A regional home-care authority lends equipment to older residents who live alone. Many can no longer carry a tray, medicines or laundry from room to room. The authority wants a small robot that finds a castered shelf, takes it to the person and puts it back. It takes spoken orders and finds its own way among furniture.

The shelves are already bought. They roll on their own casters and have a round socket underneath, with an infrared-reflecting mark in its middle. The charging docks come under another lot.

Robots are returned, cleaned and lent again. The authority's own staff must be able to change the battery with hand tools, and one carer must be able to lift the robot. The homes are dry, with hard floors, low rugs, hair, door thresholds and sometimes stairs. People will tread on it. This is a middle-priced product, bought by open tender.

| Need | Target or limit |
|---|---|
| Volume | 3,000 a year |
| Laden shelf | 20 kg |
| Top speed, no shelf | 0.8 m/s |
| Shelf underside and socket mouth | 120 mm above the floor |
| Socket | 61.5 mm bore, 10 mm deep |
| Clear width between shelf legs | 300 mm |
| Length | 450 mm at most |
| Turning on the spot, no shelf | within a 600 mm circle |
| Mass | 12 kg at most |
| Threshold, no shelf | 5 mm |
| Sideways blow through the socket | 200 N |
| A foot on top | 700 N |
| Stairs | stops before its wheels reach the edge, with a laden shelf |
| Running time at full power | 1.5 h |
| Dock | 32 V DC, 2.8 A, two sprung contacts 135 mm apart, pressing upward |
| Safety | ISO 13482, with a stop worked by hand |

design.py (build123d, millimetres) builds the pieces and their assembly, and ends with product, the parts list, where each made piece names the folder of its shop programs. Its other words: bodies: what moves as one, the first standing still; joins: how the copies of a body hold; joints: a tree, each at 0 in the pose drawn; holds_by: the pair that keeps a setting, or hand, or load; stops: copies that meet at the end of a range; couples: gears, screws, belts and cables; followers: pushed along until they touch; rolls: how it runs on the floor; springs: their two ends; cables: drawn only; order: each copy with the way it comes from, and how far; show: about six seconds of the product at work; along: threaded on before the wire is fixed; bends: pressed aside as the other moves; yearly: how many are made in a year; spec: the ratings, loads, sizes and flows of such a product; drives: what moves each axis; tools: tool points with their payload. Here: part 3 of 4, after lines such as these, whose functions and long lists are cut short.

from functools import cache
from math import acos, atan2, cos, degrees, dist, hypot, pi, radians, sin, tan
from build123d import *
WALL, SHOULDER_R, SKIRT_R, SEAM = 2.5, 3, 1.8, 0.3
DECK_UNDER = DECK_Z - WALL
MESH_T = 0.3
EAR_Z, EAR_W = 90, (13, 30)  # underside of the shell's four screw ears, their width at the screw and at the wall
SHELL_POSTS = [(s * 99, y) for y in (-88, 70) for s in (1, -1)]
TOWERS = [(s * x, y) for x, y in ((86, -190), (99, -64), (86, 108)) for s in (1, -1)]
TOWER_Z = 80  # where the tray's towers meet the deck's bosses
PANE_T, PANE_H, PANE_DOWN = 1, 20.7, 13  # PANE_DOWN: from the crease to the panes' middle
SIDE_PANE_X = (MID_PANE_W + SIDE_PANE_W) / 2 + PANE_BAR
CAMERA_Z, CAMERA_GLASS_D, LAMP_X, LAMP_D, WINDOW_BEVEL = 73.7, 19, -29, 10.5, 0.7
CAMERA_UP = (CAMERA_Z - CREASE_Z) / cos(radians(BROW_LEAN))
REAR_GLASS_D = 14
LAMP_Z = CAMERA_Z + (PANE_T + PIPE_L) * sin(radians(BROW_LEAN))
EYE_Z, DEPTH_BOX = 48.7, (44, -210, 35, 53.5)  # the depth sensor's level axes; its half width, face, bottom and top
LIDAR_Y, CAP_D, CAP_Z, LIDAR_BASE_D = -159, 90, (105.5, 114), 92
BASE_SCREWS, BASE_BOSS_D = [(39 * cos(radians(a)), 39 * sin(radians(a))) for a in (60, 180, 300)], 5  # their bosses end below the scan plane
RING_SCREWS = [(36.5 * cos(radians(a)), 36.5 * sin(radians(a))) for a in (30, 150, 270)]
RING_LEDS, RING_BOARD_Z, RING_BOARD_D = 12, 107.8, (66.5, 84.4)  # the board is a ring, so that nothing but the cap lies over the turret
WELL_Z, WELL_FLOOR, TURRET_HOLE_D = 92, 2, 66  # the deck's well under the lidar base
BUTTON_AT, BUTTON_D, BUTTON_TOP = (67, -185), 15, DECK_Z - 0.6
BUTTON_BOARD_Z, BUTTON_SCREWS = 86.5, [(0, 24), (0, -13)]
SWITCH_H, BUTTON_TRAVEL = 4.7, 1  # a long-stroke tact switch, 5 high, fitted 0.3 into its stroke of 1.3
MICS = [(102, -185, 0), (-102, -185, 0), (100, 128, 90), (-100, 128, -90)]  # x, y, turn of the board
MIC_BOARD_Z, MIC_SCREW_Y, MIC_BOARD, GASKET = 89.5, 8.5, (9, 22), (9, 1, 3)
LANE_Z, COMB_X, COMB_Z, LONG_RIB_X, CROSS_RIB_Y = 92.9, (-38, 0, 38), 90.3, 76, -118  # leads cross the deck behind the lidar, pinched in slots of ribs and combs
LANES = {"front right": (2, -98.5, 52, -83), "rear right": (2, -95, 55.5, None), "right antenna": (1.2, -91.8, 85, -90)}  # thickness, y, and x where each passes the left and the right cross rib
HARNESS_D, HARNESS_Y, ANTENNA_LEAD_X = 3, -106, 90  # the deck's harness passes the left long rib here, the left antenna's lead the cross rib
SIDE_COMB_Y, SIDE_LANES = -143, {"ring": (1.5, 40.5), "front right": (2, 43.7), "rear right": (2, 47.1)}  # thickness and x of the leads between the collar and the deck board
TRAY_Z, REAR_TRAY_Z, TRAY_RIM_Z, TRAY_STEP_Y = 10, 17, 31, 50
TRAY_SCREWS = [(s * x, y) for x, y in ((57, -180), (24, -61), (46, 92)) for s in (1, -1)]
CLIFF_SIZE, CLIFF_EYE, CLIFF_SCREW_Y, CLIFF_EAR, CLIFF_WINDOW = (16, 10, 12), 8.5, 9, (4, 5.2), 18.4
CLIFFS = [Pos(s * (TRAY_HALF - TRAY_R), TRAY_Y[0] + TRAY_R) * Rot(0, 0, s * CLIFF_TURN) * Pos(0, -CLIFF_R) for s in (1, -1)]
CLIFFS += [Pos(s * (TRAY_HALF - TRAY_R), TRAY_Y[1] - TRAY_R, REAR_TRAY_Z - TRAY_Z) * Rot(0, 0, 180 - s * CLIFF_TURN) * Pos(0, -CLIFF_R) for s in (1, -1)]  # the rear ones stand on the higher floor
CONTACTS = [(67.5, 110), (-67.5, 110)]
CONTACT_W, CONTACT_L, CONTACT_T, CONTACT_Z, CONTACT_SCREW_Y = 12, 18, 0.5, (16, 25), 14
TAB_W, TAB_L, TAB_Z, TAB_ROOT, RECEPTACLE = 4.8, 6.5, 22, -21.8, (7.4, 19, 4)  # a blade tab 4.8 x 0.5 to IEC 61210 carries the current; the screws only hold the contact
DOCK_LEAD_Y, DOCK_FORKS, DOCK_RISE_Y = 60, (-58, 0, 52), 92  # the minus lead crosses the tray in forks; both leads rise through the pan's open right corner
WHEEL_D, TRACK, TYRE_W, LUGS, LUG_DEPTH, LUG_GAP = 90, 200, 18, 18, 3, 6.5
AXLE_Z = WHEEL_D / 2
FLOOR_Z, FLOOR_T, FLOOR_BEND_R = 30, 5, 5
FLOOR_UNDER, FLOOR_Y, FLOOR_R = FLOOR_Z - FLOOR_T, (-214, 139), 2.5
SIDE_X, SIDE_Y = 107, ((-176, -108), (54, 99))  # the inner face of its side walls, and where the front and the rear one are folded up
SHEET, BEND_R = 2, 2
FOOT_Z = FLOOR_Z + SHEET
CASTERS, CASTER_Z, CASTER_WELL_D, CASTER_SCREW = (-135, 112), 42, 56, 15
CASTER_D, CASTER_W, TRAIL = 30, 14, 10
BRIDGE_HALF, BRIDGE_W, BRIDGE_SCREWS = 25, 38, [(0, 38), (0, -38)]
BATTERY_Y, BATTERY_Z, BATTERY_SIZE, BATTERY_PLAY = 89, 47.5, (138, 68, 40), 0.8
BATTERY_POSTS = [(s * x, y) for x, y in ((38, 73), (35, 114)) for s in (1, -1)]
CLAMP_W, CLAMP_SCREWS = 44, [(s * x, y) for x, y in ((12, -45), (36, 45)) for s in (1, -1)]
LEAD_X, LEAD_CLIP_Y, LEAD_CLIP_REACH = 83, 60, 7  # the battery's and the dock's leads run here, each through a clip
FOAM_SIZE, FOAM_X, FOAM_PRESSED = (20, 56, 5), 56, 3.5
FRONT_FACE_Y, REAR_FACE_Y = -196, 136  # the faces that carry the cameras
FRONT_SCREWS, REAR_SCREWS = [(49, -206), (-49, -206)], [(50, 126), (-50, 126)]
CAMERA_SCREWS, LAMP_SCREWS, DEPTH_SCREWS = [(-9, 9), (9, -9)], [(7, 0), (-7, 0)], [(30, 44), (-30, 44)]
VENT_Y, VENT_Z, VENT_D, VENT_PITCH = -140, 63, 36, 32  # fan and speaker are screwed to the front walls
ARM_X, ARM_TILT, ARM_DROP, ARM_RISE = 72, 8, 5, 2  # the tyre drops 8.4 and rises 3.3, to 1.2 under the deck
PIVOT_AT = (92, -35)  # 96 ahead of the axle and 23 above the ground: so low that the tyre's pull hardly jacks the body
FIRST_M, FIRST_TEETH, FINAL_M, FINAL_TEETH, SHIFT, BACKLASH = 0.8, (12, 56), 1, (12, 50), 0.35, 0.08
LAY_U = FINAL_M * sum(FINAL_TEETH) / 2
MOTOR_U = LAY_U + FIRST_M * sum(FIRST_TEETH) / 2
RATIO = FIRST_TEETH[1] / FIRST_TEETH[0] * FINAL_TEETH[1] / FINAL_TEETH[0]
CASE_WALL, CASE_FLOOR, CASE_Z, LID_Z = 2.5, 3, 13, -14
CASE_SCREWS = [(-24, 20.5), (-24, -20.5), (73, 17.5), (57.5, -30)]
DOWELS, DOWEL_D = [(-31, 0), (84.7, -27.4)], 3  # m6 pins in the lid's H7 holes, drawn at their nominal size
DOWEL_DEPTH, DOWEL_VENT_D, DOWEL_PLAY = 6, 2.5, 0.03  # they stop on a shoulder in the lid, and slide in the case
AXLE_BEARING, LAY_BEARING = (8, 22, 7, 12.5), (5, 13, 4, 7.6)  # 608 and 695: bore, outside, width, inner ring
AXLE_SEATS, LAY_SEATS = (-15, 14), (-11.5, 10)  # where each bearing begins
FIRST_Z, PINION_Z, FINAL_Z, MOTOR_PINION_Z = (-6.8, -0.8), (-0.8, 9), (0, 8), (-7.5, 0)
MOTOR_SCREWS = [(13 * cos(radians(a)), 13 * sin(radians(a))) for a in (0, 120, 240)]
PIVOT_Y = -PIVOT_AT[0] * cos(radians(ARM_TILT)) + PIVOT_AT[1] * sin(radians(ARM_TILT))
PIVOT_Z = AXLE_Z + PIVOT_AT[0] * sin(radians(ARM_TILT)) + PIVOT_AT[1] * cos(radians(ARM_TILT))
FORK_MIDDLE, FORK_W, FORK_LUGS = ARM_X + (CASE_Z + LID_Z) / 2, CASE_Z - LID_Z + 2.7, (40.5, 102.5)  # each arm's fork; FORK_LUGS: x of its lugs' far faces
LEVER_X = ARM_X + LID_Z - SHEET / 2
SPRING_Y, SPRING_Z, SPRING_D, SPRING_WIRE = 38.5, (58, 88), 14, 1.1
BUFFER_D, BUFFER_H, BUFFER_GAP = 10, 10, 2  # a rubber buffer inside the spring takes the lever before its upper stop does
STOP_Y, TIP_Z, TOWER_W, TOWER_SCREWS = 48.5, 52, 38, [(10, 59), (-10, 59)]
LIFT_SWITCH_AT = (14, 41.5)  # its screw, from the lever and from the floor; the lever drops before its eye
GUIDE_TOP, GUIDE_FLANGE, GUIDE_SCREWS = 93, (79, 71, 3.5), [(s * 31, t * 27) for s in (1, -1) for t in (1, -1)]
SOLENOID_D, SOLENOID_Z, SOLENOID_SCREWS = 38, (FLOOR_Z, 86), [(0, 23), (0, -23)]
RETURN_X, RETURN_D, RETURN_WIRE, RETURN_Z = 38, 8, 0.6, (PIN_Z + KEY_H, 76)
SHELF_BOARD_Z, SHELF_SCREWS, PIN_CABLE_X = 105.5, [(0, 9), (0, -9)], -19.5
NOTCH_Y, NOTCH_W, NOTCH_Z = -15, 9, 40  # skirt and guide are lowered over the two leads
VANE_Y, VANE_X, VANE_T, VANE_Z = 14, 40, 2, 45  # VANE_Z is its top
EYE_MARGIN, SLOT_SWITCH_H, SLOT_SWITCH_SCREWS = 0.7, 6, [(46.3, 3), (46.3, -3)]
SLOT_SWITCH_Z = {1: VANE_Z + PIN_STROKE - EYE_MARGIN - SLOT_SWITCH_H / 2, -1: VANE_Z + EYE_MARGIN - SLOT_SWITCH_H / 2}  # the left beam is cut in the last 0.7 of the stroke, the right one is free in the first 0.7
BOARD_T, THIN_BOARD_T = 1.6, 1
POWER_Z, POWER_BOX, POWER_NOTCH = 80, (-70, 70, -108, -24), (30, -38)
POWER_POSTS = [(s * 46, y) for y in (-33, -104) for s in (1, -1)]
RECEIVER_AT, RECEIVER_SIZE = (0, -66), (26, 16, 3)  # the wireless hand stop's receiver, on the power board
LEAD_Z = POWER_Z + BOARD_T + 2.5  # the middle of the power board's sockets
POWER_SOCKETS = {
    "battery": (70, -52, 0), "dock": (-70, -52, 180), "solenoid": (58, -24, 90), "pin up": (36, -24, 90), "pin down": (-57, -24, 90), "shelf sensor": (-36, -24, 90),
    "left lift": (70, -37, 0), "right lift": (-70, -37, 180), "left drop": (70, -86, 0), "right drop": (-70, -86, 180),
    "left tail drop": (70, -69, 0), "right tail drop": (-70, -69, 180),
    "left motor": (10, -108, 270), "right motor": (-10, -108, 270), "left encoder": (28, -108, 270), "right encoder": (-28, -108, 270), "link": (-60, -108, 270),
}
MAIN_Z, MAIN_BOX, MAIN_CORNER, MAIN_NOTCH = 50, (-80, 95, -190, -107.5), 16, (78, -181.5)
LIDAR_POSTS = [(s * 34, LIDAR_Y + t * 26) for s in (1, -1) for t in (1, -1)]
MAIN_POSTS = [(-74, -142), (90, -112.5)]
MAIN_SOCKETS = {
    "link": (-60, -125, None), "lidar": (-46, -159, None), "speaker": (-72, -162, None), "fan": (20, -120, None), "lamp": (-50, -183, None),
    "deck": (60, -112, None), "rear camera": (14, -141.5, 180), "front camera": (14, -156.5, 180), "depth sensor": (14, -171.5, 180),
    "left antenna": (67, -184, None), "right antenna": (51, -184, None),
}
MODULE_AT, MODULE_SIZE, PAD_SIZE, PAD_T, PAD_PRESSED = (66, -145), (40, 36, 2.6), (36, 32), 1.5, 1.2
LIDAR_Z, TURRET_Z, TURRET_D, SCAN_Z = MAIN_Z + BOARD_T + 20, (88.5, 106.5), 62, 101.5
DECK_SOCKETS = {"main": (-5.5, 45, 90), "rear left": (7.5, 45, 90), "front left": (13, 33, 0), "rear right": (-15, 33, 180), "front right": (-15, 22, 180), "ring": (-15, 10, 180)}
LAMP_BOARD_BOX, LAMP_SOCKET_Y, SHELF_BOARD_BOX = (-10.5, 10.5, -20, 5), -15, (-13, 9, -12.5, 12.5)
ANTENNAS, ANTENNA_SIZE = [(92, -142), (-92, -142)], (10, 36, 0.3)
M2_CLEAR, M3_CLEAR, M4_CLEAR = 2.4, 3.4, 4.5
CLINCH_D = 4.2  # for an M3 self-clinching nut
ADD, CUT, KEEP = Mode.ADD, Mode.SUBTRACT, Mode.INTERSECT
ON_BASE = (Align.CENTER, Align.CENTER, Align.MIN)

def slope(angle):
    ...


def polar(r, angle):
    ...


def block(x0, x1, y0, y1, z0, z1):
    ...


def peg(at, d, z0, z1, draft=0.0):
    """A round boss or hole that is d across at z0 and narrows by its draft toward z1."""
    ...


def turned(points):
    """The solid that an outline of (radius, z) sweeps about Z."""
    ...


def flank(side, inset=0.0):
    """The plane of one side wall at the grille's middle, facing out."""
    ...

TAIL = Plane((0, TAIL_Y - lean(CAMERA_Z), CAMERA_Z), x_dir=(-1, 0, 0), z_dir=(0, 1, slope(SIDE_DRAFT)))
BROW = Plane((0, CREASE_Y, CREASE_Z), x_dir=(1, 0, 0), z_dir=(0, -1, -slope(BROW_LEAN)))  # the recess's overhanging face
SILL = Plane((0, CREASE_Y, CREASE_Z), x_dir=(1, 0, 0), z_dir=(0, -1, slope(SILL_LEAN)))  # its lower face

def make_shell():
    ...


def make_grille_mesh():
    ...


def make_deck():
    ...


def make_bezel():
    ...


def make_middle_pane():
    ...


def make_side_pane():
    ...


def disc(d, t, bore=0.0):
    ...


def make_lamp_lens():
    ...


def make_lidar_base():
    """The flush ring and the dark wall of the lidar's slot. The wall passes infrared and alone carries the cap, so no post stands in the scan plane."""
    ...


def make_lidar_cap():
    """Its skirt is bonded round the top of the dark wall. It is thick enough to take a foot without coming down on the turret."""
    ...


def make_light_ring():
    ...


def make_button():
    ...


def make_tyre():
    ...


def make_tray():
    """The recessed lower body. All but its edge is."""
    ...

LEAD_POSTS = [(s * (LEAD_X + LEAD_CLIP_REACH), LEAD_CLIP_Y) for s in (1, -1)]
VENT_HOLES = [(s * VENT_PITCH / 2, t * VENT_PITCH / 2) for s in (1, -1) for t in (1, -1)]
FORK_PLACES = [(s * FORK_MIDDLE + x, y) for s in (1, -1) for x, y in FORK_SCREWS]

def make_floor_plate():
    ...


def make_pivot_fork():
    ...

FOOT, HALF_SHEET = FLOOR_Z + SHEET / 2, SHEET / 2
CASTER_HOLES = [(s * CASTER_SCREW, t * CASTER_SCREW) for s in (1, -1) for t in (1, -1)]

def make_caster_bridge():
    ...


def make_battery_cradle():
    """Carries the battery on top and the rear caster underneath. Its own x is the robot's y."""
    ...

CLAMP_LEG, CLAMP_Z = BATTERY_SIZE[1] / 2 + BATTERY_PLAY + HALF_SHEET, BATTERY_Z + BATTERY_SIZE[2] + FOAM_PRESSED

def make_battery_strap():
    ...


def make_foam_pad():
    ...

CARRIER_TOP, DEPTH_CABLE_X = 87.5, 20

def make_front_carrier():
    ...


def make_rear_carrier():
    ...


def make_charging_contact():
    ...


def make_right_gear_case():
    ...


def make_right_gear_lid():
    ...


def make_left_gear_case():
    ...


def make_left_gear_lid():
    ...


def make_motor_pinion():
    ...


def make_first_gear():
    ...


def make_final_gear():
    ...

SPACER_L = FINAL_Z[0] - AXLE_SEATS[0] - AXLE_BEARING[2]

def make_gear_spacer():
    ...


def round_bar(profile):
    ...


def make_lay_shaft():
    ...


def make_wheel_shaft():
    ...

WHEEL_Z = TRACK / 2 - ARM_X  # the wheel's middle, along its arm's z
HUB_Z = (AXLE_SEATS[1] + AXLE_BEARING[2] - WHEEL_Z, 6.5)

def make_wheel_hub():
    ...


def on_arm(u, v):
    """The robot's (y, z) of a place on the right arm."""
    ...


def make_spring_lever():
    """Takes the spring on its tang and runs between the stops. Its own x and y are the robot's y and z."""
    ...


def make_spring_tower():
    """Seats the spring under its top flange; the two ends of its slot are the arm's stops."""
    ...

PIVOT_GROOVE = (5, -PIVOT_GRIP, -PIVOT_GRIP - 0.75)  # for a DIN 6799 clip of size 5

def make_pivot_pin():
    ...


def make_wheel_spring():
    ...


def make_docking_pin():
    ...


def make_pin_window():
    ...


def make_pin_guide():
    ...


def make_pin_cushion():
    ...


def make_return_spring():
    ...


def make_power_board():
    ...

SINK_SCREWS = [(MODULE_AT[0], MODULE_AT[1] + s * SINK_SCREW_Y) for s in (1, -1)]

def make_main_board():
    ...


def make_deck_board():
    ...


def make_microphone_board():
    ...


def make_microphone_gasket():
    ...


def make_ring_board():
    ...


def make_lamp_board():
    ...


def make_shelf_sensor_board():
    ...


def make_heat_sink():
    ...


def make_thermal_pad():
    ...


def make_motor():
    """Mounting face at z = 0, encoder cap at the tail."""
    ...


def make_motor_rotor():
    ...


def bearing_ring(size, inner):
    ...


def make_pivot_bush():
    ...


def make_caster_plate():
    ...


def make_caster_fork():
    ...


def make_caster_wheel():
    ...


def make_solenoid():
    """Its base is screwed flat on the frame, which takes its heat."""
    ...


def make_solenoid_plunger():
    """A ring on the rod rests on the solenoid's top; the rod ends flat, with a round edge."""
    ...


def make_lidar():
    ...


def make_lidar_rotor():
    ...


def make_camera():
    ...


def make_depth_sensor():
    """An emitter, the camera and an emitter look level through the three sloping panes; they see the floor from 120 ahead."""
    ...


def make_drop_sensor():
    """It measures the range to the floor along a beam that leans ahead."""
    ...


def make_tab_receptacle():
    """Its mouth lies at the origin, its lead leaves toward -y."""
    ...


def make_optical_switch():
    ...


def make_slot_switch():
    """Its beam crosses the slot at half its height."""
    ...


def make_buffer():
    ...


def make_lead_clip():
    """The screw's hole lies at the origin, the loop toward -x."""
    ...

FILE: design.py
def vent_frame():
    with BuildPart() as frame:
        with BuildSketch():
            RectangleRounded(40, 40, 4)
            with Locations(VENT_HOLES):
                Circle(M3_CLEAR / 2, mode=CUT)
        extrude(amount=10)
    return frame.part


def make_fan():
    with BuildPart() as fan:
        add(vent_frame())
        add(peg((0, 0), 37, 0, 10), mode=CUT)
        add([peg((0, 0), 18, 0, 2), block(-19, 19, -1, 1, 0, 1.5), block(-1, 1, -19, 19, 0, 1.5), peg((0, 0), 3, 0, 7)])
    return fan.part


def make_fan_rotor():
    with BuildPart() as rotor:
        add(peg((0, 0), 18, 2.1, 9.5))
        with PolarLocations(12.9, 7), Locations(Location((0, 0, 5.8), (40, 0, 0))):
            Box(9.4, 8, 0.8)
        add(peg((0, 0), 3.1, 2, 7.1), mode=CUT)
    return rotor.part


def make_speaker():
    with BuildPart() as speaker:
        add([vent_frame(), peg((0, 0), 34, 10, 22)])
        add(turned([(0, 0), (16, 0), (5, 4), (0, 2.5)]), mode=CUT)
    return speaker.part


def make_battery():
    with BuildPart() as battery:
        Box(*BATTERY_SIZE, align=ON_BASE)
        fillet(battery.edges(), 3)
    return battery.part


def make_computing_module():
    with BuildPart() as module:
        Box(*MODULE_SIZE[:2], 1, align=ON_BASE)
        Box(MODULE_SIZE[0] - 2, MODULE_SIZE[1] - 2, MODULE_SIZE[2], align=ON_BASE)
    return module.part


def make_stop_receiver():
    with BuildPart() as receiver:
        Box(*RECEIVER_SIZE, align=ON_BASE)
    return receiver.part


def make_antenna():
    with BuildPart() as antenna:
        Box(*ANTENNA_SIZE, align=ON_BASE)
    return antenna.part


def make_tact_switch():
    with BuildPart() as switch:
        Box(6, 6, 3.6, align=ON_BASE)
        add(peg((0, 0), 3.6, 2 - BUTTON_TRAVEL, 4), mode=CUT)
    return switch.part


def make_tact_plunger():
    return turned([(0, 2), (1.75, 2), (1.75, SWITCH_H), (0, SWITCH_H)])


# ---------------------------------------------------------------- standard parts

HEADS = {"ISO7380": {3: (5.7, 1.65, 2), 4: (7.6, 2.2, 2.5)}, "ISO4762": {3: (5.5, 3, 2.5)}, "ISO7045": {2: (4, 1.6, 0)}, "TAPPING": {1.7: (3.2, 1.4, 0), 2.2: (4.2, 1.8, 0), 2.9: (5.5, 2.4, 0)}}


def make_screw(kind, d, length):
    across_head, high, key = HEADS[kind][d]
    r, head = d / 2, across_head / 2
    tip = [(0, -length), (0.1 * d, -length), (r, 0.8 * d - length)] if kind == "TAPPING" else [(0, -length), (0.76 * r, -length), (r, 0.12 * d - length)]
    crown = {
        "ISO7380": [(r, 0), (head, 0), (head, 0.15 * high), (0.9 * head, 0.4 * high), (0.45 * head, high), (0, high)],
        "ISO4762": [(r, 0), (head, 0), (head, 0.9 * high), (0.9 * head, high), (0, high)],
    }.get(kind, [(r, 0), (head, 0), (head, 0.5 * high), (0.62 * head, high), (0, high)])
    with BuildPart() as screw:
        add(turned(tip + crown))
        with BuildSketch(Plane.XY.offset(crown[-1][1])):
            if key:
                RegularPolygon(key / 2, 6, major_radius=False)
            else:
                Rectangle(0.9 * d, 0.22 * d)
                Rectangle(0.22 * d, 0.9 * d)
        extrude(amount=-0.55 * high, mode=CUT)
    return screw.part


def make_standoff(length):
    with BuildPart() as standoff:
        with BuildSketch():
            RegularPolygon(2.75, 6, major_radius=False)
        extrude(amount=length)
        add(peg((0, 0), 3, 0, -6))
        add(peg((0, 0), 3, length, length - 7), mode=CUT)
    return standoff.part


def make_clinch_nut():
    return turned([(1.5, 1.5), (3.15, 1.5), (3.15, 0), (CLINCH_D / 2, 0), (CLINCH_D / 2, -0.9), (1.5, -0.9)])


def make_e_clip():
    with BuildPart() as clip:
        with BuildSketch():
            Circle(5.5)
            Circle(2.5, mode=CUT)
            Polygon((0, -2), (6, -2.4), (6, 2.4), (0, 2), align=None, mode=CUT)
        extrude(amount=0.7)
    return clip.part


def make_dowel():
    return round_bar([(2.4, 0), (DOWEL_D, 0.3), (DOWEL_D, 9.7), (2.4, 10)])


# ---------------------------------------------------------------- where things stand

SIDES = {"left": 1, "right": -1}
UP, DOWN, AHEAD, ASTERN = (0, 0, 1), (0, 0, -1), (0, -1, 0), (0, 1, 0)
ARMS = [Plane((s * ARM_X, 0, AXLE_Z), x_dir=(0, *polar(1, 180 - ARM_TILT)), z_dir=(s, 0, 0)).location for s in (1, -1)]
VENTS = [Plane((s * SIDE_X, VENT_Y, VENT_Z), x_dir=(0, 1, 0), z_dir=(-s, 0, 0)).location for s in (1, -1)]
PIVOTS = [Plane((s * FORK_LUGS[1], PIVOT_Y, PIVOT_Z), x_dir=DOWN, z_dir=(s, 0, 0)).location for s in (1, -1)]
CAMERAS = [Plane((0, FRONT_FACE_Y, CAMERA_Z), x_dir=(1, 0, 0), z_dir=AHEAD).location, Plane((0, REAR_FACE_Y, CAMERA_Z), x_dir=(-1, 0, 0), z_dir=ASTERN).location]
LAMP = CAMERAS[0] * Pos(LAMP_X, LAMP_Z - CAMERA_Z)
OPTICAL_SWITCHES = [Plane((s * (LEVER_X - LIFT_SWITCH_AT[0]), STOP_Y, LIFT_SWITCH_AT[1]), x_dir=(0, 0, -s), z_dir=AHEAD).location for s in (1, -1)]
SLOT_SWITCHES = [Pos(0, VANE_Y, z) * Rot(0, 0, 90 - 90 * s) for s, z in SLOT_SWITCH_Z.items()]
MIC_BOARDS = [Pos(x, y, MIC_BOARD_Z) * Rot(0, 0, turn) * Rot(0, 180, 0) for x, y, turn in MICS]
FLIP, MAIN_TOP, POWER_TOP = Rot(180, 0, 0), MAIN_Z + BOARD_T, POWER_Z + BOARD_T


def down(places, z, about=(0, 0)):
    """Screws that go in from above, their heads at z."""
    return [Pos(about[0] + x, about[1] + y, z) for x, y in places]


def up(places, z, about=(0, 0)):
    return [place * FLIP for place in down(places, z, about)]


def handed(places, side):
    """Places (u, v) of the right arm, on the arm of that side."""
    return [(u, -SIDES[side] * v) for u, v in places]


def on(frame, places):
    return [frame * place for place in places]


# All metric screws are bought with a dry locking patch
FASTENERS = {
    "M2x5 screw": {
        "front camera": on(CAMERAS[0], down(CAMERA_SCREWS, 3)), "rear camera": on(CAMERAS[1], down(CAMERA_SCREWS, 3)), "lamp": on(LAMP, down(LAMP_SCREWS, BOARD_T)),
    },
    "M3x6 screw": {
        "front caster": up(CASTER_HOLES, CASTER_Z - 2, (0, CASTERS[0])), "rear caster": up(CASTER_HOLES, CASTER_Z - 2, (0, CASTERS[1])),
        **{f"{side} buffer": down([(s * LEVER_X, SPRING_Y)], SPRING_Z[1] + SHEET) for side, s in SIDES.items()},
    },
    "M3x8 screw": {
        **{f"{side} motor": on(arm, down(MOTOR_SCREWS, LID_Z + CASE_FLOOR, (MOTOR_U, 0))) for side, arm in zip(SIDES, ARMS)},
        **{f"{side} wheel": [arm * Pos(0, 0, WHEEL_Z + HUB_Z[1] + 0.5)] for side, arm in zip(SIDES, ARMS)},
        "solenoid": down(SOLENOID_SCREWS, SOLENOID_Z[0] + 2), "lead clips": down(LEAD_POSTS, POWER_Z + 2),
        "cradle": down(BATTERY_POSTS, CASTER_Z + SHEET), "strap": down(CLAMP_SCREWS, FOOT_Z, (0, BATTERY_Y)),
        "front carrier": down(FRONT_SCREWS, FOOT_Z), "rear carrier": down(REAR_SCREWS, FOOT_Z),
        "depth sensor": [Plane((x, FRONT_FACE_Y + SHEET, z), z_dir=ASTERN).location for x, z in DEPTH_SCREWS],
        "sink": up(SINK_SCREWS, MAIN_Z), "main board": down(MAIN_POSTS, MAIN_TOP), "lidar": down(LIDAR_POSTS, LIDAR_Z + 2), "power board": down(POWER_POSTS, POWER_TOP),
        "tray": up(TRAY_SCREWS, FLOOR_UNDER - WALL), "shell": down(SHELL_POSTS, EAR_Z + WALL),
    },
    "M3x10 screw": {f"{name} switch": [place * Pos(0, 0, 6)] for name, place in zip(SIDES, OPTICAL_SWITCHES)},
    "M3x14 screw": {"fan": on(VENTS[0], down(VENT_HOLES, 10)), "speaker": on(VENTS[1], down(VENT_HOLES, 10))},
    "M3x25 screw": {side: on(arm, up(CASE_SCREWS[:2], LID_Z - SHEET) + up(handed(CASE_SCREWS[2:], side), LID_Z)) for side, arm in zip(SIDES, ARMS)},
    "M4x8 screw": {
        "bridge": down(BRIDGE_SCREWS, FOOT_Z, (0, CASTERS[0])), "guide": down(GUIDE_SCREWS, FLOOR_Z + GUIDE_FLANGE[2]),
        "towers": down([(s * LEVER_X + x, y) for s in (1, -1) for x, y in TOWER_SCREWS], FOOT_Z),
    },
    "M4x12 screw": {"forks": down(FORK_PLACES, FLOOR_Z)},
    "Clinch nut": {
        **{f"{end} caster": down(CASTER_HOLES, CASTER_Z + SHEET, (0, y)) for end, y in zip(("front", "rear"), CASTERS)},
        **{f"{side} switch": on(place, up([(0, 0)], -SHEET)) for side, place in zip(SIDES, OPTICAL_SWITCHES)},
    },
    "Short board screw": {"ring": up(RING_SCREWS, RING_BOARD_Z, (0, LIDAR_Y))},
    "Long board screw": {
        "microphones": [board * Pos(0, MIC_SCREW_Y, THIN_BOARD_T) for board in MIC_BOARDS], "shelf sensor": down(SHELF_SCREWS, SHELF_BOARD_Z + THIN_BOARD_T),
        "drop sensors": [place * Pos(0, CLIFF_SCREW_Y, TRAY_Z + WALL + CLIFF_EAR[1]) for place in CLIFFS], "deck board": up(BUTTON_SCREWS, BUTTON_BOARD_Z - BOARD_T, BUTTON_AT),
        "slot switches": [screw for switch in SLOT_SWITCHES for screw in on(switch, down(SLOT_SWITCH_SCREWS, 2))], "lidar base": up(BASE_SCREWS, WELL_Z - WELL_FLOOR, (0, LIDAR_Y)),
    },
    "Contact screw": {"contacts": down([(x, y + s * CONTACT_SCREW_Y) for x, y in CONTACTS for s in (1, -1)], CONTACT_Z[1] + CONTACT_T)},
    "Deck screw": {"deck": up(TOWERS, TOWER_Z - WALL)},
    "Standoff 12": {"cradle": down(BATTERY_POSTS, FLOOR_Z)},
    "Standoff 20": {"floor": down(LIDAR_POSTS + MAIN_POSTS, FLOOR_Z), "lidar": down(LIDAR_POSTS, MAIN_TOP)},
    "Standoff 50": {"power board": down(POWER_POSTS, FLOOR_Z), "lead clips": down(LEAD_POSTS, FLOOR_Z)},
}


def placed(name, shape):
    return [place * shape for group in FASTENERS[name].values() for place in group]


def fasteners(name, group):
    """The names of one group's copies."""
    owners = [key for key, places in FASTENERS[name].items() for _ in places]
    return [f"{name}-{k + 1}" for k, key in enumerate(owners) if key == group]


def at_each(places, shape):
    return [place * shape for place in places]


def on_arms(shape, *places):
    return [arm * place * shape for arm in ARMS for place in places or [Location()]]


if __name__ == "__main__":
    axle_seats, lay_seats = [Pos(0, 0, z) for z in AXLE_SEATS], [Pos(LAY_U, 0, z) for z in LAY_SEATS]
    casters, lidar, button = [Pos(0, y) for y in CASTERS], Pos(0, LIDAR_Y), Pos(*BUTTON_AT)
    assembly = Compound(children=[
        Location() * make_floor_plate(),  # Floor plate-1
        *at_each([Pos(s * FORK_MIDDLE, 0) for s in (1, -1)], make_pivot_fork()),  # Pivot fork
        Location() * make_shell(),  # Shell-1
        Location() * make_deck(),  # Deck-1
        Location() * make_tray(),  # Tray-1
        Location() * make_bezel(),  # Bezel-1
        *at_each([flank(s, WALL + MESH_T).location for s in (1, -1)], make_grille_mesh()),  # Grille mesh
        SILL.location * Pos(0, -PANE_DOWN, -PANE_T) * make_middle_pane(),  # Middle pane-1
        *at_each([SILL.location * Pos(s * SIDE_PANE_X, -PANE_DOWN, -PANE_T) for s in (1, -1)], make_side_pane()),  # Side pane

        BROW.location * Pos(0, CAMERA_UP, -PANE_T) * disc(CAMERA_GLASS_D, PANE_T),  # Front camera glass-1
        TAIL.location * Pos(0, 0, -1.1) * disc(REAR_GLASS_D, PANE_T),  # Rear camera glass-1
        BROW.location * Pos(LAMP_X, CAMERA_UP, -PANE_T) * make_lamp_lens(),  # Lamp lens-1
        lidar * make_lidar_base(),  # Lidar base-1
        lidar * make_lidar_cap(),  # Lidar cap-1
        lidar * make_light_ring(),  # Light ring-1
        lidar * Pos(0, 0, RING_BOARD_Z) * make_ring_board(),  # Ring board-1
        lidar * make_lidar(),  # Lidar-1
        lidar * make_lidar_rotor(),  # Lidar rotor-1
        button * make_button(),  # Button-1
        button * Pos(0, 0, BUTTON_BOARD_Z - BOARD_T) * make_deck_board(),  # Deck board-1
        button * Pos(0, 0, BUTTON_BOARD_Z) * make_tact_switch(),  # Tact switch-1
        button * Pos(0, 0, BUTTON_BOARD_Z) * make_tact_plunger(),  # Tact plunger-1
        *at_each(MIC_BOARDS, make_microphone_board()),  # Microphone board
        *at_each(down([m[:2] for m in MICS], MIC_BOARD_Z), make_microphone_gasket()),  # Microphone gasket
        *at_each(up(ANTENNAS, DECK_UNDER), make_antenna()),  # Antenna
        ARMS[0] * make_left_gear_case(),  # Left gear case-1
        ARMS[1] * make_right_gear_case(),  # Right gear case-1
        ARMS[0] * make_left_gear_lid(),  # Left gear lid-1
        ARMS[1] * make_right_gear_lid(),  # Right gear lid-1
        *on_arms(make_motor(), Pos(MOTOR_U, 0, LID_Z)),  # Motor
        *on_arms(make_motor_rotor(), Pos(MOTOR_U, 0, LID_Z)),  # Motor rotor
        *on_arms(make_motor_pinion(), Pos(MOTOR_U, 0)),  # Motor pinion
        *on_arms(make_first_gear(), Pos(LAY_U, 0)),  # First gear
        *on_arms(make_lay_shaft(), Pos(LAY_U, 0)),  # Lay shaft
        *on_arms(make_final_gear()),  # Final gear
        *on_arms(make_gear_spacer(), Pos(0, 0, FINAL_Z[0] - SPACER_L)),  # Gear spacer
        *on_arms(make_wheel_shaft()),  # Wheel shaft
        *on_arms(make_wheel_hub(), Pos(0, 0, WHEEL_Z)),  # Wheel hub
        *on_arms(make_tyre(), Pos(0, 0, WHEEL_Z)),  # Tyre
        *on_arms(disc(7, 0.5, 3.2), Pos(0, 0, WHEEL_Z + HUB_Z[1])),  # Wheel washer
        *on_arms(bearing_ring(AXLE_BEARING, True), *axle_seats),  # Axle bearing inner ring
        *on_arms(bearing_ring(AXLE_BEARING, False), *axle_seats),  # Axle bearing outer ring
        *on_arms(bearing_ring(LAY_BEARING, True), *lay_seats),  # Lay bearing inner ring
        *on_arms(bearing_ring(LAY_BEARING, False), *lay_seats),  # Lay bearing outer ring
        *at_each([place for side, arm in zip(SIDES, ARMS) for place in on(arm, up(handed([PIVOT_AT], side), LID_Z) + down(handed([PIVOT_AT], side), CASE_Z))], make_pivot_bush()),  # Pivot bush
        *at_each([place for side, arm in zip(SIDES, ARMS) for place in on(arm, down(handed(DOWELS, side), -DOWEL_DEPTH))], make_dowel()),  # Dowel
        *at_each([Plane.YZ.offset(s * LEVER_X - HALF_SHEET).location for s in (1, -1)], make_spring_lever()),  # Spring lever
        *at_each([Pos(s * LEVER_X, SPRING_Y, SPRING_Z[0]) for s in (1, -1)], make_wheel_spring()),  # Wheel spring
        *at_each([Pos(s * LEVER_X, 0) for s in (1, -1)], make_spring_tower()),  # Spring tower
        *at_each([Pos(s * LEVER_X, SPRING_Y, SPRING_Z[1]) for s in (1, -1)], make_buffer()),  # Buffer
        *at_each(PIVOTS, make_pivot_pin()),  # Pivot pin
        *at_each([pivot * Pos(0, 0, PIVOT_GROOVE[2] + 0.025) for pivot in PIVOTS], make_e_clip()),  # E-clip
        *at_each(OPTICAL_SWITCHES, make_optical_switch()),  # Optical switch
        casters[0] * make_caster_bridge(),  # Caster bridge-1
        *at_each(casters, make_caster_plate()),  # Caster plate
        *at_each(casters, make_caster_fork()),  # Caster fork
        *at_each([caster * Pos(0, TRAIL, CASTER_D / 2) * Rot(0, 90, 0) for caster in casters], make_caster_wheel()),  # Caster wheel
        Location() * make_docking_pin(),  # Docking pin-1
        Location() * make_pin_window(),  # Pin window-1
        Location() * make_pin_guide(),  # Pin guide-1
        Pos(0, 0, SHELF_BOARD_Z) * make_shelf_sensor_board(),  # Shelf sensor board-1
        Location() * make_solenoid(),  # Solenoid-1
        Location() * make_solenoid_plunger(),  # Solenoid plunger-1
        Pos(0, 0, FLOOR_Z) * make_pin_cushion(),  # Pin cushion-1
        *at_each([Pos(s * RETURN_X, 0, RETURN_Z[0]) for s in (1, -1)], make_return_spring()),  # Return spring
        *at_each(SLOT_SWITCHES, make_slot_switch()),  # Slot switch
        Pos(0, BATTERY_Y) * Rot(0, 0, 90) * make_battery_cradle(),  # Battery cradle-1
        Pos(0, BATTERY_Y, BATTERY_Z) * make_battery(),  # Battery-1
        Pos(0, BATTERY_Y) * make_battery_strap(),  # Battery strap-1
        *at_each([*down([(FOAM_X, BATTERY_Y), (-FOAM_X, BATTERY_Y)], CASTER_Z + SHEET), *up([(0, BATTERY_Y)], CLAMP_Z)], make_foam_pad()),  # Foam pad
        *at_each(down(CONTACTS, 0), make_charging_contact()),  # Charging contact
        *at_each([Pos(x, y + TAB_ROOT, TAB_Z) for x, y in CONTACTS], make_tab_receptacle()),  # Tab receptacle
        *at_each([place * Pos(0, 0, TRAY_Z + WALL) for place in CLIFFS], make_drop_sensor()),  # Drop sensor
        *at_each([Pos(x, y, POWER_Z) * Rot(0, 0, 180 * (x < 0)) for x, y in LEAD_POSTS], make_lead_clip()),  # Lead clip
        Location() * make_front_carrier(),  # Front carrier-1
        Location() * make_rear_carrier(),  # Rear carrier-1
        *at_each(CAMERAS, make_camera()),  # Camera
        Location() * make_depth_sensor(),  # Depth sensor-1
        LAMP * make_lamp_board(),  # Lamp board-1
        VENTS[0] * make_fan(),  # Fan-1
        VENTS[0] * make_fan_rotor(),  # Fan rotor-1
        VENTS[1] * make_speaker(),  # Speaker-1
        Pos(0, 0, POWER_Z) * make_power_board(),  # Power board-1
        Pos(*RECEIVER_AT, POWER_TOP) * make_stop_receiver(),  # Stop receiver-1
        Pos(0, 0, MAIN_Z) * make_main_board(),  # Main board-1
        Pos(*MODULE_AT, MAIN_TOP) * make_computing_module(),  # Computing module-1
        Pos(*MODULE_AT, MAIN_TOP + MODULE_SIZE[2] + PAD_PRESSED - PAD_T) * make_thermal_pad(),  # Thermal pad-1
        Pos(*MODULE_AT, MAIN_TOP) * make_heat_sink(),  # Heat sink-1
        *placed("M2x5 screw", make_screw("ISO7045", 2, 5)),  # M2x5 screw
        *placed("M3x6 screw", make_screw("ISO7380", 3, 6)),  # M3x6 screw
        *placed("M3x8 screw", make_screw("ISO7380", 3, 8)),  # M3x8 screw
        *placed("M3x10 screw", make_screw("ISO7380", 3, 10)),  # M3x10 screw
        *placed("M3x14 screw", make_screw("ISO7380", 3, 14)),  # M3x14 screw
        *placed("M3x25 screw", make_screw("ISO4762", 3, 25)),  # M3x25 screw
        *placed("M4x8 screw", make_screw("ISO7380", 4, 8)),  # M4x8 screw
        *placed("M4x12 screw", make_screw("ISO7380", 4, 12)),  # M4x12 screw
        *placed("Clinch nut", make_clinch_nut()),  # Clinch nut
        *placed("Short board screw", make_screw("TAPPING", 1.7, 4.5)),  # Short board screw
        *placed("Long board screw", make_screw("TAPPING", 2.2, 6.5)),  # Long board screw
        *placed("Contact screw", make_screw("TAPPING", 2.9, 6.5)),  # Contact screw
        *placed("Deck screw", make_screw("TAPPING", 2.9, 9.5)),  # Deck screw
        *placed("Standoff 12", make_standoff(12)),  # Standoff 12
        *placed("Standoff 20", make_standoff(20)),  # Standoff 20
        *placed("Standoff 50", make_standoff(50)),  # Standoff 50
    ])


# ---------------------------------------------------------------- the product

def made(name, material, finish):
    return {name: {"folder": name.lower().replace(" ", "_"), "material": material, "finish": finish}}


def bought(what, material, finish, **parts):
    """A bought unit: each part's name, with underscores for spaces, and its grams."""
    return {name.replace("_", " "): {"bought": what, "material": material, "finish": finish, "grams": grams} for name, grams in parts.items()}


def tapped(d, pitch, start, end, male=False):
    return {"male": male, "d": d, "pitch": pitch, "from": list(start), "to": list(end)}


CHARCOAL, BLACK, ZINC = "#3f3f41 plastic", "#18181a plastic", "zinc steel"
PIECES = {
    **made("Shell", "PC-ABS", CHARCOAL), **made("Deck", "PC-ABS", "#48484a plastic"), **made("Tray", "PC-ABS", "#2c2c2e plastic"), **made("Bezel", "PC", "#303032 plastic"),
    **made("Grille mesh", "fabric", "black fabric"), **made("Middle pane", "acrylic", "#0b1a33 plastic"), **made("Side pane", "acrylic", "#0b1a33 plastic"),
    **made("Lamp lens", "PC", "#d8d8d8 plastic"), **made("Lidar base", "PC", "#232325 plastic"), **made("Lidar cap", "PC-ABS", "#48484a plastic"),
    **made("Light ring", "PC", "#a9adae plastic"), **made("Button", "ABS", "#48484a plastic"), **made("Microphone gasket", "foam", "black foam"),
    **made("Docking pin", "PC-ABS", "#202022 plastic"), **made("Pin window", "PC", "#454547 plastic"), **made("Pin guide", "acetal (POM)", BLACK),
    **made("Pin cushion", "rubber NBR", "black rubber"), **made("Return spring", "stainless steel 304", "stainless steel"),
    **made("Floor plate", "mild steel S235", ZINC), **made("Pivot fork", "sintered steel", "blackened steel"),
    **{k: v for name in ("Caster bridge", "Battery cradle", "Battery strap", "Front carrier", "Rear carrier", "Spring lever", "Spring tower") for k, v in made(name, "steel DC01", ZINC).items()},
    **made("Foam pad", "foam", "black foam"), **made("Charging contact", "phosphor bronze", "nickel"),
    **{k: v for side in ("Left", "Right") for half in ("case", "lid") for k, v in made(f"{side} gear {half}", "zinc", "zinc").items()},
    **made("Motor pinion", "sintered steel", "steel"), **made("First gear", "acetal (POM)", "white plastic"), **made("Lay shaft", "steel C45", "steel"),
    **made("Final gear", "sintered steel", "steel"), **made("Wheel shaft", "steel C45", "steel"), **made("Wheel hub", "zinc", "zinc"), **made("Tyre", "TPU", "#2a2826 plastic"),
    **made("Pivot pin", "cold-heading steel C10C", ZINC), **made("Gear spacer", "free-cutting steel 11SMnPb30", "steel"), **made("Wheel spring", "stainless steel 304", "stainless steel"),
    **made("Heat sink", "aluminium 6063-T6", "aluminium"), **made("Thermal pad", "silicone", "#8fa8c8 plastic"),
    **{k: v for name in ("Power board", "Main board", "Deck board", "Microphone board", "Ring board", "Lamp board", "Shelf sensor board") for k, v in made(name, "FR4", "green").items()},
    **bought("brushless motor 36 x 52, 24 V 22 W, 0.05 N m at 4200 rpm, with Hall sensors and magnetic encoder", "steel", "steel", Motor=185, Motor_rotor=55),
    **bought("tubular push solenoid 38 x 56, 24 V, stroke 13, pushes 20 N at 40 W (25% duty) and 8 N at 10 W, holds 30 N seated at 2 W, with thermal fuse 110 C", "steel", ZINC, Solenoid=340, Solenoid_plunger=80),
    **bought("360 degree lidar 5 V 1.5 W with brushless motor, 10 turns a second", "ABS", BLACK, Lidar=85, Lidar_rotor=55),
    **bought("swivel caster 30 x 14, height 42, ball race, 15 kg", "steel", ZINC, Caster_plate=38, Caster_fork=22),
    **bought("swivel caster 30 x 14, height 42, ball race, 15 kg", "PA6", BLACK, Caster_wheel=11),
    **bought("fan 40 x 10 with brushless motor, 12 V 1 W", "PBT-GF30", BLACK, Fan=10, Fan_rotor=5),
    **bought("long-stroke tact switch 6 x 6 x 5, stroke 1.3, 12 V 50 mA, 3.5 N", "PA6", BLACK, Tact_switch=0.25, Tact_plunger=0.05),
    **bought("lithium-ion battery pack 7S2P 18650, 25.2 V 6 Ah, cased, with protection board, 10 A fuse and thermistor", "ABS", "#27549c plastic", Battery=850),
    **bought("colour camera module 24 x 24, wide-angle, MIPI, 3.3 V", "ABS", BLACK, Camera=7),
    **bought("time-of-flight depth sensor module, 5 V 2.5 W", "aluminium", BLACK, Depth_sensor=55),
    **bought("infrared ranging drop sensor, 10 to 150 mm in 10 ms, beam 60 degrees ahead, 3.3 V", "ABS", BLACK, Drop_sensor=2),
    **bought("receiver of a wireless hand stop, 868 MHz, 3.3 V, opens its output when the stop is pressed or its signal is lost", "FR4", "steel", Stop_receiver=3),
    **bought("crimp receptacle for a tab 4.8 x 0.5, with detent, fully insulated, 10 A", "PA6", "#c0281e plastic", Tab_receptacle=0.7),
    **bought("reflective optical switch, 3.3 V", "ABS", BLACK, Optical_switch=1),
    **bought("slotted optical switch, gap 4, aperture 0.5, 3.3 V", "ABS", BLACK, Slot_switch=1),
    **bought("speaker in sealed box 40 x 40 x 22, 8 ohm 3 W", "ABS", BLACK, Speaker=45),
    **bought("computing module 40 x 36 with system on chip, memory and Wi-Fi, 5 V 6 W", "FR4", "steel", Computing_module=10),
    **bought("adhesive flex antenna 2.4 and 5 GHz", "PET", BLACK, Antenna=0.5),
    **bought("cover glass 19 x 1, coated", "glass", "clear", Front_camera_glass=0.7),
    **bought("cover glass 14 x 1, coated", "glass", "clear", Rear_camera_glass=0.4),
    **bought("flanged plain bush 6 x 8 x 8, polymer", "acetal (POM)", "#c9b98a plastic", Pivot_bush=0.4),
    **bought("rubber buffer 10 x 10 with a tapped steel insert M3", "rubber NR", "black rubber", Buffer=2),
    **bought("nylon P-clip for a cable of 4", "PA6", BLACK, Lead_clip=0.5),
    **{name: {"bought": what} for name, what in {
        "Axle bearing inner ring": "BEARING 608", "Axle bearing outer ring": "BEARING 608", "Lay bearing inner ring": "BEARING 695", "Lay bearing outer ring": "BEARING 695",
        "Dowel": "ISO2338 3x10", "E-clip": "DIN6799 5", "Wheel washer": "ISO7089 M3", "M2x5 screw": "ISO7045 M2x5", "M3x6 screw": "ISO7380 M3x6", "M3x8 screw": "ISO7380 M3x8",
        "M3x10 screw": "ISO7380 M3x10", "M3x14 screw": "ISO7380 M3x14", "M3x25 screw": "ISO4762 M3x25", "M4x8 screw": "ISO7380 M4x8", "M4x12 screw": "ISO7380 M4x12",
        "Clinch nut": "CLINCH M3", "Short board screw": "TAPPING 1.7x4.5", "Long board screw": "TAPPING 2.2x6.5",
        "Contact screw": "TAPPING 2.9x6.5", "Deck screw": "TAPPING 2.9x9.5",
    }.items()},
    **{f"Standoff {n}": {"bought": f"hexagon standoff M3 x {n}, male-female", "material": "brass", "finish": "brass", "grams": round(0.22 * n, 1),
                         "threads": [tapped(3, 0.5, (0, 0, 0), (0, 0, -6), True), tapped(3, 0.5, (0, 0, n), (0, 0, n - 7))]} for n in (12, 20, 50)},
}
PIECES["Motor"]["threads"] = [tapped(3, 0.5, (*at, 0), (*at, -6)) for at in MOTOR_SCREWS]
PIECES["Buffer"]["threads"] = [tapped(3, 0.5, (0, 0, 0), (0, 0, -5))]
PIECES["Depth sensor"]["threads"] = [tapped(3, 0.5, (x, FRONT_FACE_Y, z), (x, FRONT_FACE_Y - 8, z)) for x, z in DEPTH_SCREWS]


def copies(name, *numbers):
    return [f"{name}-{n}" for n in numbers]


def put(what, way=UP, travel=20):
    return {"put": [what] if isinstance(what, str) else what, "from": list(way), "travel": travel}


def group(name, first, *steps):
    return {"group": name, "steps": [{"put": [first] if isinstance(first, str) else first}, *steps]}


def bearing(kind, n):
    return [f"{kind} bearing inner ring-{n}", f"{kind} bearing outer ring-{n}"]


def drive_unit(side, n):
    """Bodies, joins, joints, couples and steps of one wheel arm."""
    s, a, b = SIDES[side], 2 * n - 1, 2 * n  # a: the copies in the lid, b: those in the case
    out, inward, axis = (s, 0, 0), (-s, 0, 0), [1, 0, 0]
    case, lid = (f"{side.title()} gear {half}-1" for half in ("case", "lid"))
    motor, rotor, pinion, first, lay, final, shaft, hub, tyre, washer, lever, tower = (f"{p}-{n}" for p in (
        "Motor", "Motor rotor", "Motor pinion", "First gear", "Lay shaft", "Final gear", "Wheel shaft", "Wheel hub", "Tyre", "Wheel washer", "Spring lever", "Spring tower"))
    arm, wheel, spring_x = f"{side} arm", f"{side} wheel", s * LEVER_X
    return {
        "bodies": {
            arm: [case, lid, motor, lever, *(c for p in ("Axle bearing outer ring", "Lay bearing outer ring", "Pivot bush", "Dowel") for c in copies(p, a, b)), *fasteners("M3x8 screw", f"{side} motor"), *fasteners("M3x25 screw", side)],
            wheel: [shaft, final, f"Gear spacer-{n}", hub, tyre, washer, *copies("Axle bearing inner ring", a, b), *fasteners("M3x8 screw", wheel)],
            f"{side} lay shaft": [lay, first, *copies("Lay bearing inner ring", a, b)],
            f"{side} rotor": [rotor, pinion],
        },
        "joins": [
            [f"Pivot bush-{a}", lid, "press"], [f"Pivot bush-{b}", case, "press"],
            *([f"{p} bearing inner ring-{k}", bar, "press"] for p, bar in (("Axle", shaft), ("Lay", lay)) for k in (a, b)),
            *([dowel, lid, "press"] for dowel in copies("Dowel", a, b)), [first, lay, "press"], [pinion, rotor, "glue"], [tyre, hub, "overmould"], [f"E-clip-{n}", f"Pivot pin-{n}", "snap"],
            [*fasteners("Clinch nut", f"{side} switch"), tower, "press"],
            [final, shaft, "glue"],  # retaining compound fills the play round the flat, so that the gear has no lash
            [*fasteners("M3x8 screw", wheel), shaft, "glue"],  # thread locker; the torque goes by the hub's flat
        ],
        "joints": [
            {"name": arm, "type": "hinge", "on": "chassis", "moves": arm, "at": [s * FORK_MIDDLE, PIVOT_Y, PIVOT_Z], "axis": axis, "range": [-ARM_DROP, ARM_RISE], "lifted": True},
            {"name": wheel, "type": "hinge", "on": arm, "moves": wheel, "at": [s * TRACK / 2, 0, AXLE_Z], "axis": axis},
            {"name": f"{side} lay shaft", "type": "hinge", "on": arm, "moves": f"{side} lay shaft", "at": [s * ARM_X, *on_arm(LAY_U, 0)], "axis": axis},
            {"name": f"{side} rotor", "type": "hinge", "on": arm, "moves": f"{side} rotor", "at": [s * ARM_X, *on_arm(MOTOR_U, 0)], "axis": axis},
        ],
        "stops": [{"joint": arm, "at": at, "between": [lever, tower]} for at in (ARM_RISE, -ARM_DROP)],
        "bends": [[f"Buffer-{n}", lever]],
        "couples": [
            {"follows": f"{side} lay shaft", "drive": wheel, "ratio": -FINAL_TEETH[1] / FINAL_TEETH[0], "between": [lay, final]},
            {"follows": f"{side} rotor", "drive": f"{side} lay shaft", "ratio": -FIRST_TEETH[1] / FIRST_TEETH[0], "between": [pinion, first]},
        ],
        "springs": [{"copy": f"Wheel spring-{n}", "from": ["chassis", [spring_x, SPRING_Y, SPRING_Z[1]]], "to": [arm, [spring_x, SPRING_Y, SPRING_Z[0]]]}],
        # 0.05 N m rated and 0.11 at the driver's 2.5 A, times the ratio, at 90% efficiency; 1020 degrees a second are 800 mm/s
        "drives": [{"joint": wheel, "by": [motor, rotor], "rated": round(0.05 * RATIO * 0.9, 2), "peak": round(0.11 * RATIO * 0.9, 2), "speed": 1020}],
        "order": [
            group(f"{side} motor", [motor, rotor], put(pinion, out, 10)),
            # The bearings are pressed on the shafts by their inner rings; the two shafts then slide into lid and case together, in mesh
            group(f"{side} lay shaft", lay, put(first, inward, 12), put(bearing("Lay", a), inward, 6), put(bearing("Lay", b), out, 6)),  # the gear's gate scar faces away from the pinion
            group(
                f"{side} gears", shaft, put(final, inward, 25), put(f"Gear spacer-{n}", inward, 16), put(bearing("Axle", a), inward, 9), put(bearing("Axle", b), out, 20),
                put(f"@{side} lay shaft", (0, *(round(v, 4) for v in polar(1, 180 - ARM_TILT))), 25),
            ),
            group(f"{side} case", case, put(f"Pivot bush-{b}", out, 10)),
            group(wheel, hub, {"put": [tyre], "in_place": "poured"}),  # the tyre is injected over the hub
            group(
                arm, lid, put(f"Pivot bush-{a}", inward, 10), put(copies("Dowel", a, b), out, 10),
                put(f"@{side} motor", inward), put(fasteners("M3x8 screw", f"{side} motor"), out, 22), put(f"@{side} gears", out),
                put(f"@{side} case", out, 35), put(lever, inward, 8), put(fasteners("M3x25 screw", side), inward, 27),
                put(f"@{wheel}", out), put(washer, out, 5), put(fasteners("M3x8 screw", wheel), out, 12),
            ),
            put(f"@{arm}", UP, 80), put(f"Pivot pin-{n}", out, 70), put(f"E-clip-{n}", UP, 14), put(f"Wheel spring-{n}", UP, 20),
            group(
                f"{side} tower", tower, put(fasteners("Clinch nut", f"{side} switch"), ASTERN, 5), put(fasteners("M3x6 screw", f"{side} buffer"), UP, 10), put(f"Buffer-{n}", DOWN, 8),
                put(f"Optical switch-{n}", AHEAD, 5), put(fasteners("M3x10 screw", f"{side} switch"), AHEAD, 12),
            ),
            {"put": [f"@{side} tower"], "path": [[0, 0, BUFFER_H + 0.5], [0, 16, 0], [0, 0, 60]]},
        ],
    }


UNITS = [drive_unit(side, n + 1) for n, side in enumerate(SIDES)]


def of_units(key):
    return [item for unit in UNITS for item in unit[key]]


def cable(d, finish, *corners, start="chassis", moving=1):
    """A cable along straight runs with round corners; its first `moving` points ride on the body `start`."""
    points = [Vector(c) for c in corners]
    ways = [(b - a).normalized() for a, b in zip(points, points[1:])]
    marks = [(points[0], ways[0])]
    for corner, come, go in zip(points[1:], ways, ways[1:]):
        lead = 3.1 * d * slope(come.get_angle(go) / 2)
        marks += [(corner - come * lead, come), (corner + go * lead, go)]
    marks.append((points[-1], ways[-1]))
    marks = [m for k, m in enumerate(marks) if k == 0 or (m[0] - marks[k - 1][0]).length > 0.3]
    return {"d": d, "finish": finish, "through": [[start if k < moving else "chassis", [round(v, 2) for v in p], [round(v, 3) for v in w]] for k, (p, w) in enumerate(marks)]}


def power_socket(name, out=0.0, aside=0.0):
    x, y, way = POWER_SOCKETS[name]
    return x + polar(out, way)[0], y + polar(out, way)[1] + aside, LEAD_Z


def main_socket(name, z=MAIN_TOP + 4):
    return *MAIN_SOCKETS[name][:2], z


def ribbon_end(name, x):
    """A ribbon's last corners: it is folded once, and runs along x into its socket."""
    mouth, y, _ = MAIN_SOCKETS[name]
    return (x, y, RIBBON_Z + 4), (mouth - 4, y, RIBBON_Z), (mouth, y, RIBBON_Z)


def deck_socket(name, out=0.0):
    x, y, way = DECK_SOCKETS[name]
    return BUTTON_AT[0] + x + polar(out, way)[0], BUTTON_AT[1] + y + polar(out, way)[1], BUTTON_BOARD_Z + 1.5


# Rails
#   25.2 V, 10 A fuse in the pack and 7 A on the board: battery, by the red cable to the power board; stop switch, brake and solenoid, so that a stop doesn't let the shelf go
#   25.2 V motor rail, 5 A: two DRV8313 bridges (2.5 A each). The deck button or the wireless hand stop, pressed or out of reach, clears a latch that cuts it and brakes; only a new start pulse sets the latch again
#   32 V, 2.8 A, 4 A fuse and polarity guard: dock, by the contacts' tabs and their two leads to the charger, which feeds the converters, gives the pack 2 A up to 29.1 V and ends by itself
#   12 V, 1 A: converter on the power board, by the link cable; fan
#   5 V, 3 A (4 at peaks): converter on the power board, by the link cable; computing module, lidar, depth sensor, amplifier, lamp, light ring
#   Button or dock starts both converters; the controller holds them on. A press of five seconds resets it, and so switches off even if it hangs
#   3.3 V, 0.5 A on each big board: controller, encoders, switches, drop sensors and stop receiver; cameras, microphones, inertial sensor
# Each harness has a core for every pin of its plug, the return among them, and is drawn as one cable to its socket's mouth
# Loads and inputs
#   wheel motors: bridges U2 and U3, yellow cables; Hall sensors and encoders: controller U1, grey cables
#   brake: whenever the motor rail is off, a transistor fed from the battery shorts each motor's windings through three diodes
#   solenoid: transistor Q3 with its flyback diode, red cable; 1.7 A until the pin reads up, for half a second at most, then 0.4 A (2 W) to hold
#   pin up and pin down switches, lift switches, drop sensors, shelf sensor: controller U1, white cables
#   lidar, cameras, depth sensor, antennas: computing module; fan, lamp: transistors on the main board; speaker: amplifier on the main board
#   microphones, ring and button: deck board, then one harness to the main board; the button goes on by the link cable to the latch
# Driving
#   The front drop sensors' spots lie 111 to each side, outside the tyres, and lead the front caster by 122; the rear ones lie 118 to each side and lead the rear caster by 52
#   It reverses at 200 at most, and turns on the spot at 2 rad/s at most
#   It tows faster than 300 only over floor that the depth sensor has seen, and turns on the spot and reverses only over floor that it has mapped
#   It tows only while the pin reads up, with 35 N at most, so that the nose stays down, and drives out only when the pin reads down
RED, YELLOW, GREY, WHITE, DARK, FLAT = "red rubber", "yellow rubber", "grey rubber", "white rubber", "black rubber", "orange plastic"
MIC_Z, TAB_END = MIC_BOARD_Z - 2.5, CONTACTS[0][1] + TAB_ROOT - RECEPTACLE[1]
RIBBON_Z, CLIFF_AT, TAIL_AT = MAIN_TOP + 1.2, CLIFFS[0].position, CLIFFS[2].position
ANTENNA_Z, ANTENNA_END = DECK_UNDER - ANTENNA_SIZE[2] - 0.6, ANTENNAS[0][1] + ANTENNA_SIZE[1] / 2


def dock_lead(finish, x, y, lane):
    """From a contact's receptacle along the tray at y, up beside the battery and through the right clip."""
    rise = -LEAD_X - lane
    return cable(
        2, finish, (x, TAB_END, TAB_Z), (x, y, TAB_Z), (rise, y, TAB_Z), (rise, DOCK_RISE_Y, TAB_Z), (rise, DOCK_RISE_Y, LEAD_Z),
        power_socket("dock", LEAD_X - POWER_BOX[1] + lane, -2 * lane), power_socket("dock", 0, -2 * lane),
    )


def lane_end(name):
    """A microphone lead's corners from the left end of its lane, through the cross rib and the side comb to the deck board."""
    (_, y, left, _), x, z = LANES[name], SIDE_LANES[name][1], deck_socket(name)[2]
    return (left, y, LANE_Z), (left, CROSS_RIB_Y - 3, LANE_Z), (x, SIDE_COMB_Y + 9, z), (x, deck_socket(name)[1], z), deck_socket(name)


def antenna_loop(side, x, z):
    """From the left cross rib, down and ahead over the heat sink to the main board."""
    name = f"{side} antenna"
    return (x, CROSS_RIB_Y - 10, LANE_Z), (x, CROSS_RIB_Y - 10, z), (x - 8, -165, z), main_socket(name, z), main_socket(name, MAIN_TOP + 1.3)


CABLES = [
    cable(4, RED, (BATTERY_SIZE[0] / 2, 92, 78), (LEAD_X, 92, 78), (LEAD_X, 68, LEAD_Z), power_socket("battery", LEAD_X - POWER_BOX[1]), power_socket("battery")),
    dock_lead(DARK, CONTACTS[0][0], DOCK_LEAD_Y, 1), dock_lead(RED, CONTACTS[1][0], DOCK_LEAD_Y + 2.5, -1),
    cable(2, RED, (11.7, NOTCH_Y, 35), (48, NOTCH_Y, 35), (48, NOTCH_Y, 66), power_socket("solenoid", 9), power_socket("solenoid")),
    *(cable(2, WHITE, (s * 42.3, VANE_Y, SLOT_SWITCH_Z[s] + SLOT_SWITCH_H), (s * 42.3, VANE_Y, LEAD_Z), power_socket(name, 10), power_socket(name)) for s, name in ((1, "pin up"), (-1, "pin down"))),
    cable(
        2, WHITE, (SHELF_BOARD_BOX[0], 0, 108), (PIN_CABLE_X, 0, 108), (PIN_CABLE_X, 0, 96), (-23.5, 0, 87), (-16.6, 16.6, 68), (-23.5, 0, 50), (-17, NOTCH_Y, 35), (-42, NOTCH_Y, 35),
        (-42, NOTCH_Y, 56), (-36, NOTCH_Y, 68), power_socket("shelf sensor", 9), power_socket("shelf sensor"), start="pin", moving=4,
    ),
    *(c for side, s in SIDES.items() for c in (
        cable(3, YELLOW, (s * 10, *on_arm(MOTOR_U + 20, 0)), (s * 10, -121, 61.5), power_socket(f"{side} motor", 13), power_socket(f"{side} motor"), start=f"{side} arm"),
        cable(2, GREY, (s * 28, *on_arm(MOTOR_U + 20, 0)), (s * 28, -119, 61.5), power_socket(f"{side} encoder", 11), power_socket(f"{side} encoder"), start=f"{side} arm"),
        cable(2, WHITE, (s * 46.5, 45.5, LIFT_SWITCH_AT[1] + 3.5), (s * 46.5, 45.5, 81), (s * 46.5, 20, 81), (s * 79, 0, 84), power_socket(f"{side} lift", 9), power_socket(f"{side} lift")),
        cable(  # up through the pan's open corner, past the tray's tower, then over the battery's or the dock's leads
            2, WHITE, (s * TAIL_AT.X, TAIL_AT.Y, REAR_TRAY_Z + WALL + CLIFF_SIZE[2]), (s * TAIL_AT.X, TAIL_AT.Y, 60), (s * 75.5, 118, 60), (s * 75.5, 100, 60), (s * LEAD_X, 96.5, 75),
            (s * LEAD_X, 96.5, LEAD_Z + 4.8), (s * LEAD_X, -60, LEAD_Z + 4.8), power_socket(f"{side} tail drop", LEAD_X - POWER_BOX[1]), power_socket(f"{side} tail drop"),
        ),
        cable(
            2, WHITE, (s * CLIFF_AT.X, CLIFF_AT.Y, TRAY_Z + WALL + CLIFF_SIZE[2]), (s * CLIFF_AT.X, CLIFF_AT.Y, 36), (s * 72, -198, 36), (s * 72, -172, 36), (s * 80, -150, 36),
            (s * 80, -108, 44), (s * 80, -104, 56), (s * 80, -104, 84), power_socket(f"{side} drop", 10), power_socket(f"{side} drop"),
        ),
    )),
    cable(3, DARK, power_socket("link"), power_socket("link", 17), main_socket("link")),
    cable(2, GREY, (-35, LIDAR_Y, 79.5), main_socket("lidar", 79.5), main_socket("lidar")),
    cable(2, RED, (22 - SIDE_X, VENT_Y, 66), (-72, VENT_Y, 66), main_socket("speaker", 66), main_socket("speaker")),
    cable(1.5, RED, (102, VENT_Y + 20, 66), (102, -115, 66), (42, -115, 66), (31, -124, 66), main_socket("fan", 66), main_socket("fan")),
    cable(1.5, WHITE, (LAMP_X + LAMP_BOARD_BOX[0], -199, LAMP_Z + LAMP_SOCKET_Y), (-48, -199, LAMP_Z + LAMP_SOCKET_Y), (-48, -199, 74), main_socket("lamp", 74), main_socket("lamp")),
    # Three shielded 15-way ribbons; each is latched at its sensor on the bench, and at the main board before the lidar covers it
    cable(0.5, FLAT, (0, FRONT_FACE_Y + 1.5, CAMERA_Z - 4), (0, -190, CAMERA_Z - 4), (0, -184, 58), (0, -174, 66), *ribbon_end("front camera", 0)),
    cable(0.5, FLAT, (DEPTH_CABLE_X, -200, DEPTH_BOX[3]), (DEPTH_CABLE_X, -200, 58.5), (DEPTH_CABLE_X, -190, 58.5), (12, -186, 66), *ribbon_end("depth sensor", 5)),
    cable(
        0.5, FLAT, (0, REAR_FACE_Y - 1.5, CAMERA_Z - 4), (0, 129, CAMERA_Z - 4), (-26, 129, 89.5), (-26, 58, 89.5), (-37, 25, 81), (-37, -7, 81), (-32, -22, 76), (-36, -104, 76),
        (-36, -118, 58), *ribbon_end("rear camera", 0),
    ),
    # Harness and antenna leads leave the deck at its left edge, in loops that let it open like a lid but are too short to reach the turret
    cable(1.2, DARK, (ANTENNA_LEAD_X, ANTENNA_END, ANTENNA_Z), (ANTENNA_LEAD_X, CROSS_RIB_Y + 8, LANE_Z), (ANTENNA_LEAD_X, CROSS_RIB_Y + 8, 85), (ANTENNA_LEAD_X, -168, 80.5), main_socket("left antenna", 80.5), main_socket("left antenna", MAIN_TOP + 1.3)),
    cable(1.2, DARK, (LANES["right antenna"][3], ANTENNA_END, ANTENNA_Z), *((x, LANES["right antenna"][1], LANE_Z) for x in LANES["right antenna"][:1:-1]), *antenna_loop("right", LANES["right antenna"][2], 80.5)),

    cable(
        HARNESS_D, DARK, deck_socket("main"), deck_socket("main", 6), (deck_socket("main")[0], CROSS_RIB_Y - 4, LANE_Z), (deck_socket("main")[0], HARNESS_Y, LANE_Z), (81, HARNESS_Y, LANE_Z),
        (103, HARNESS_Y, 76), (103, HARNESS_Y, 50), (76, -111, 76), main_socket("deck", 76), main_socket("deck"),
    ),
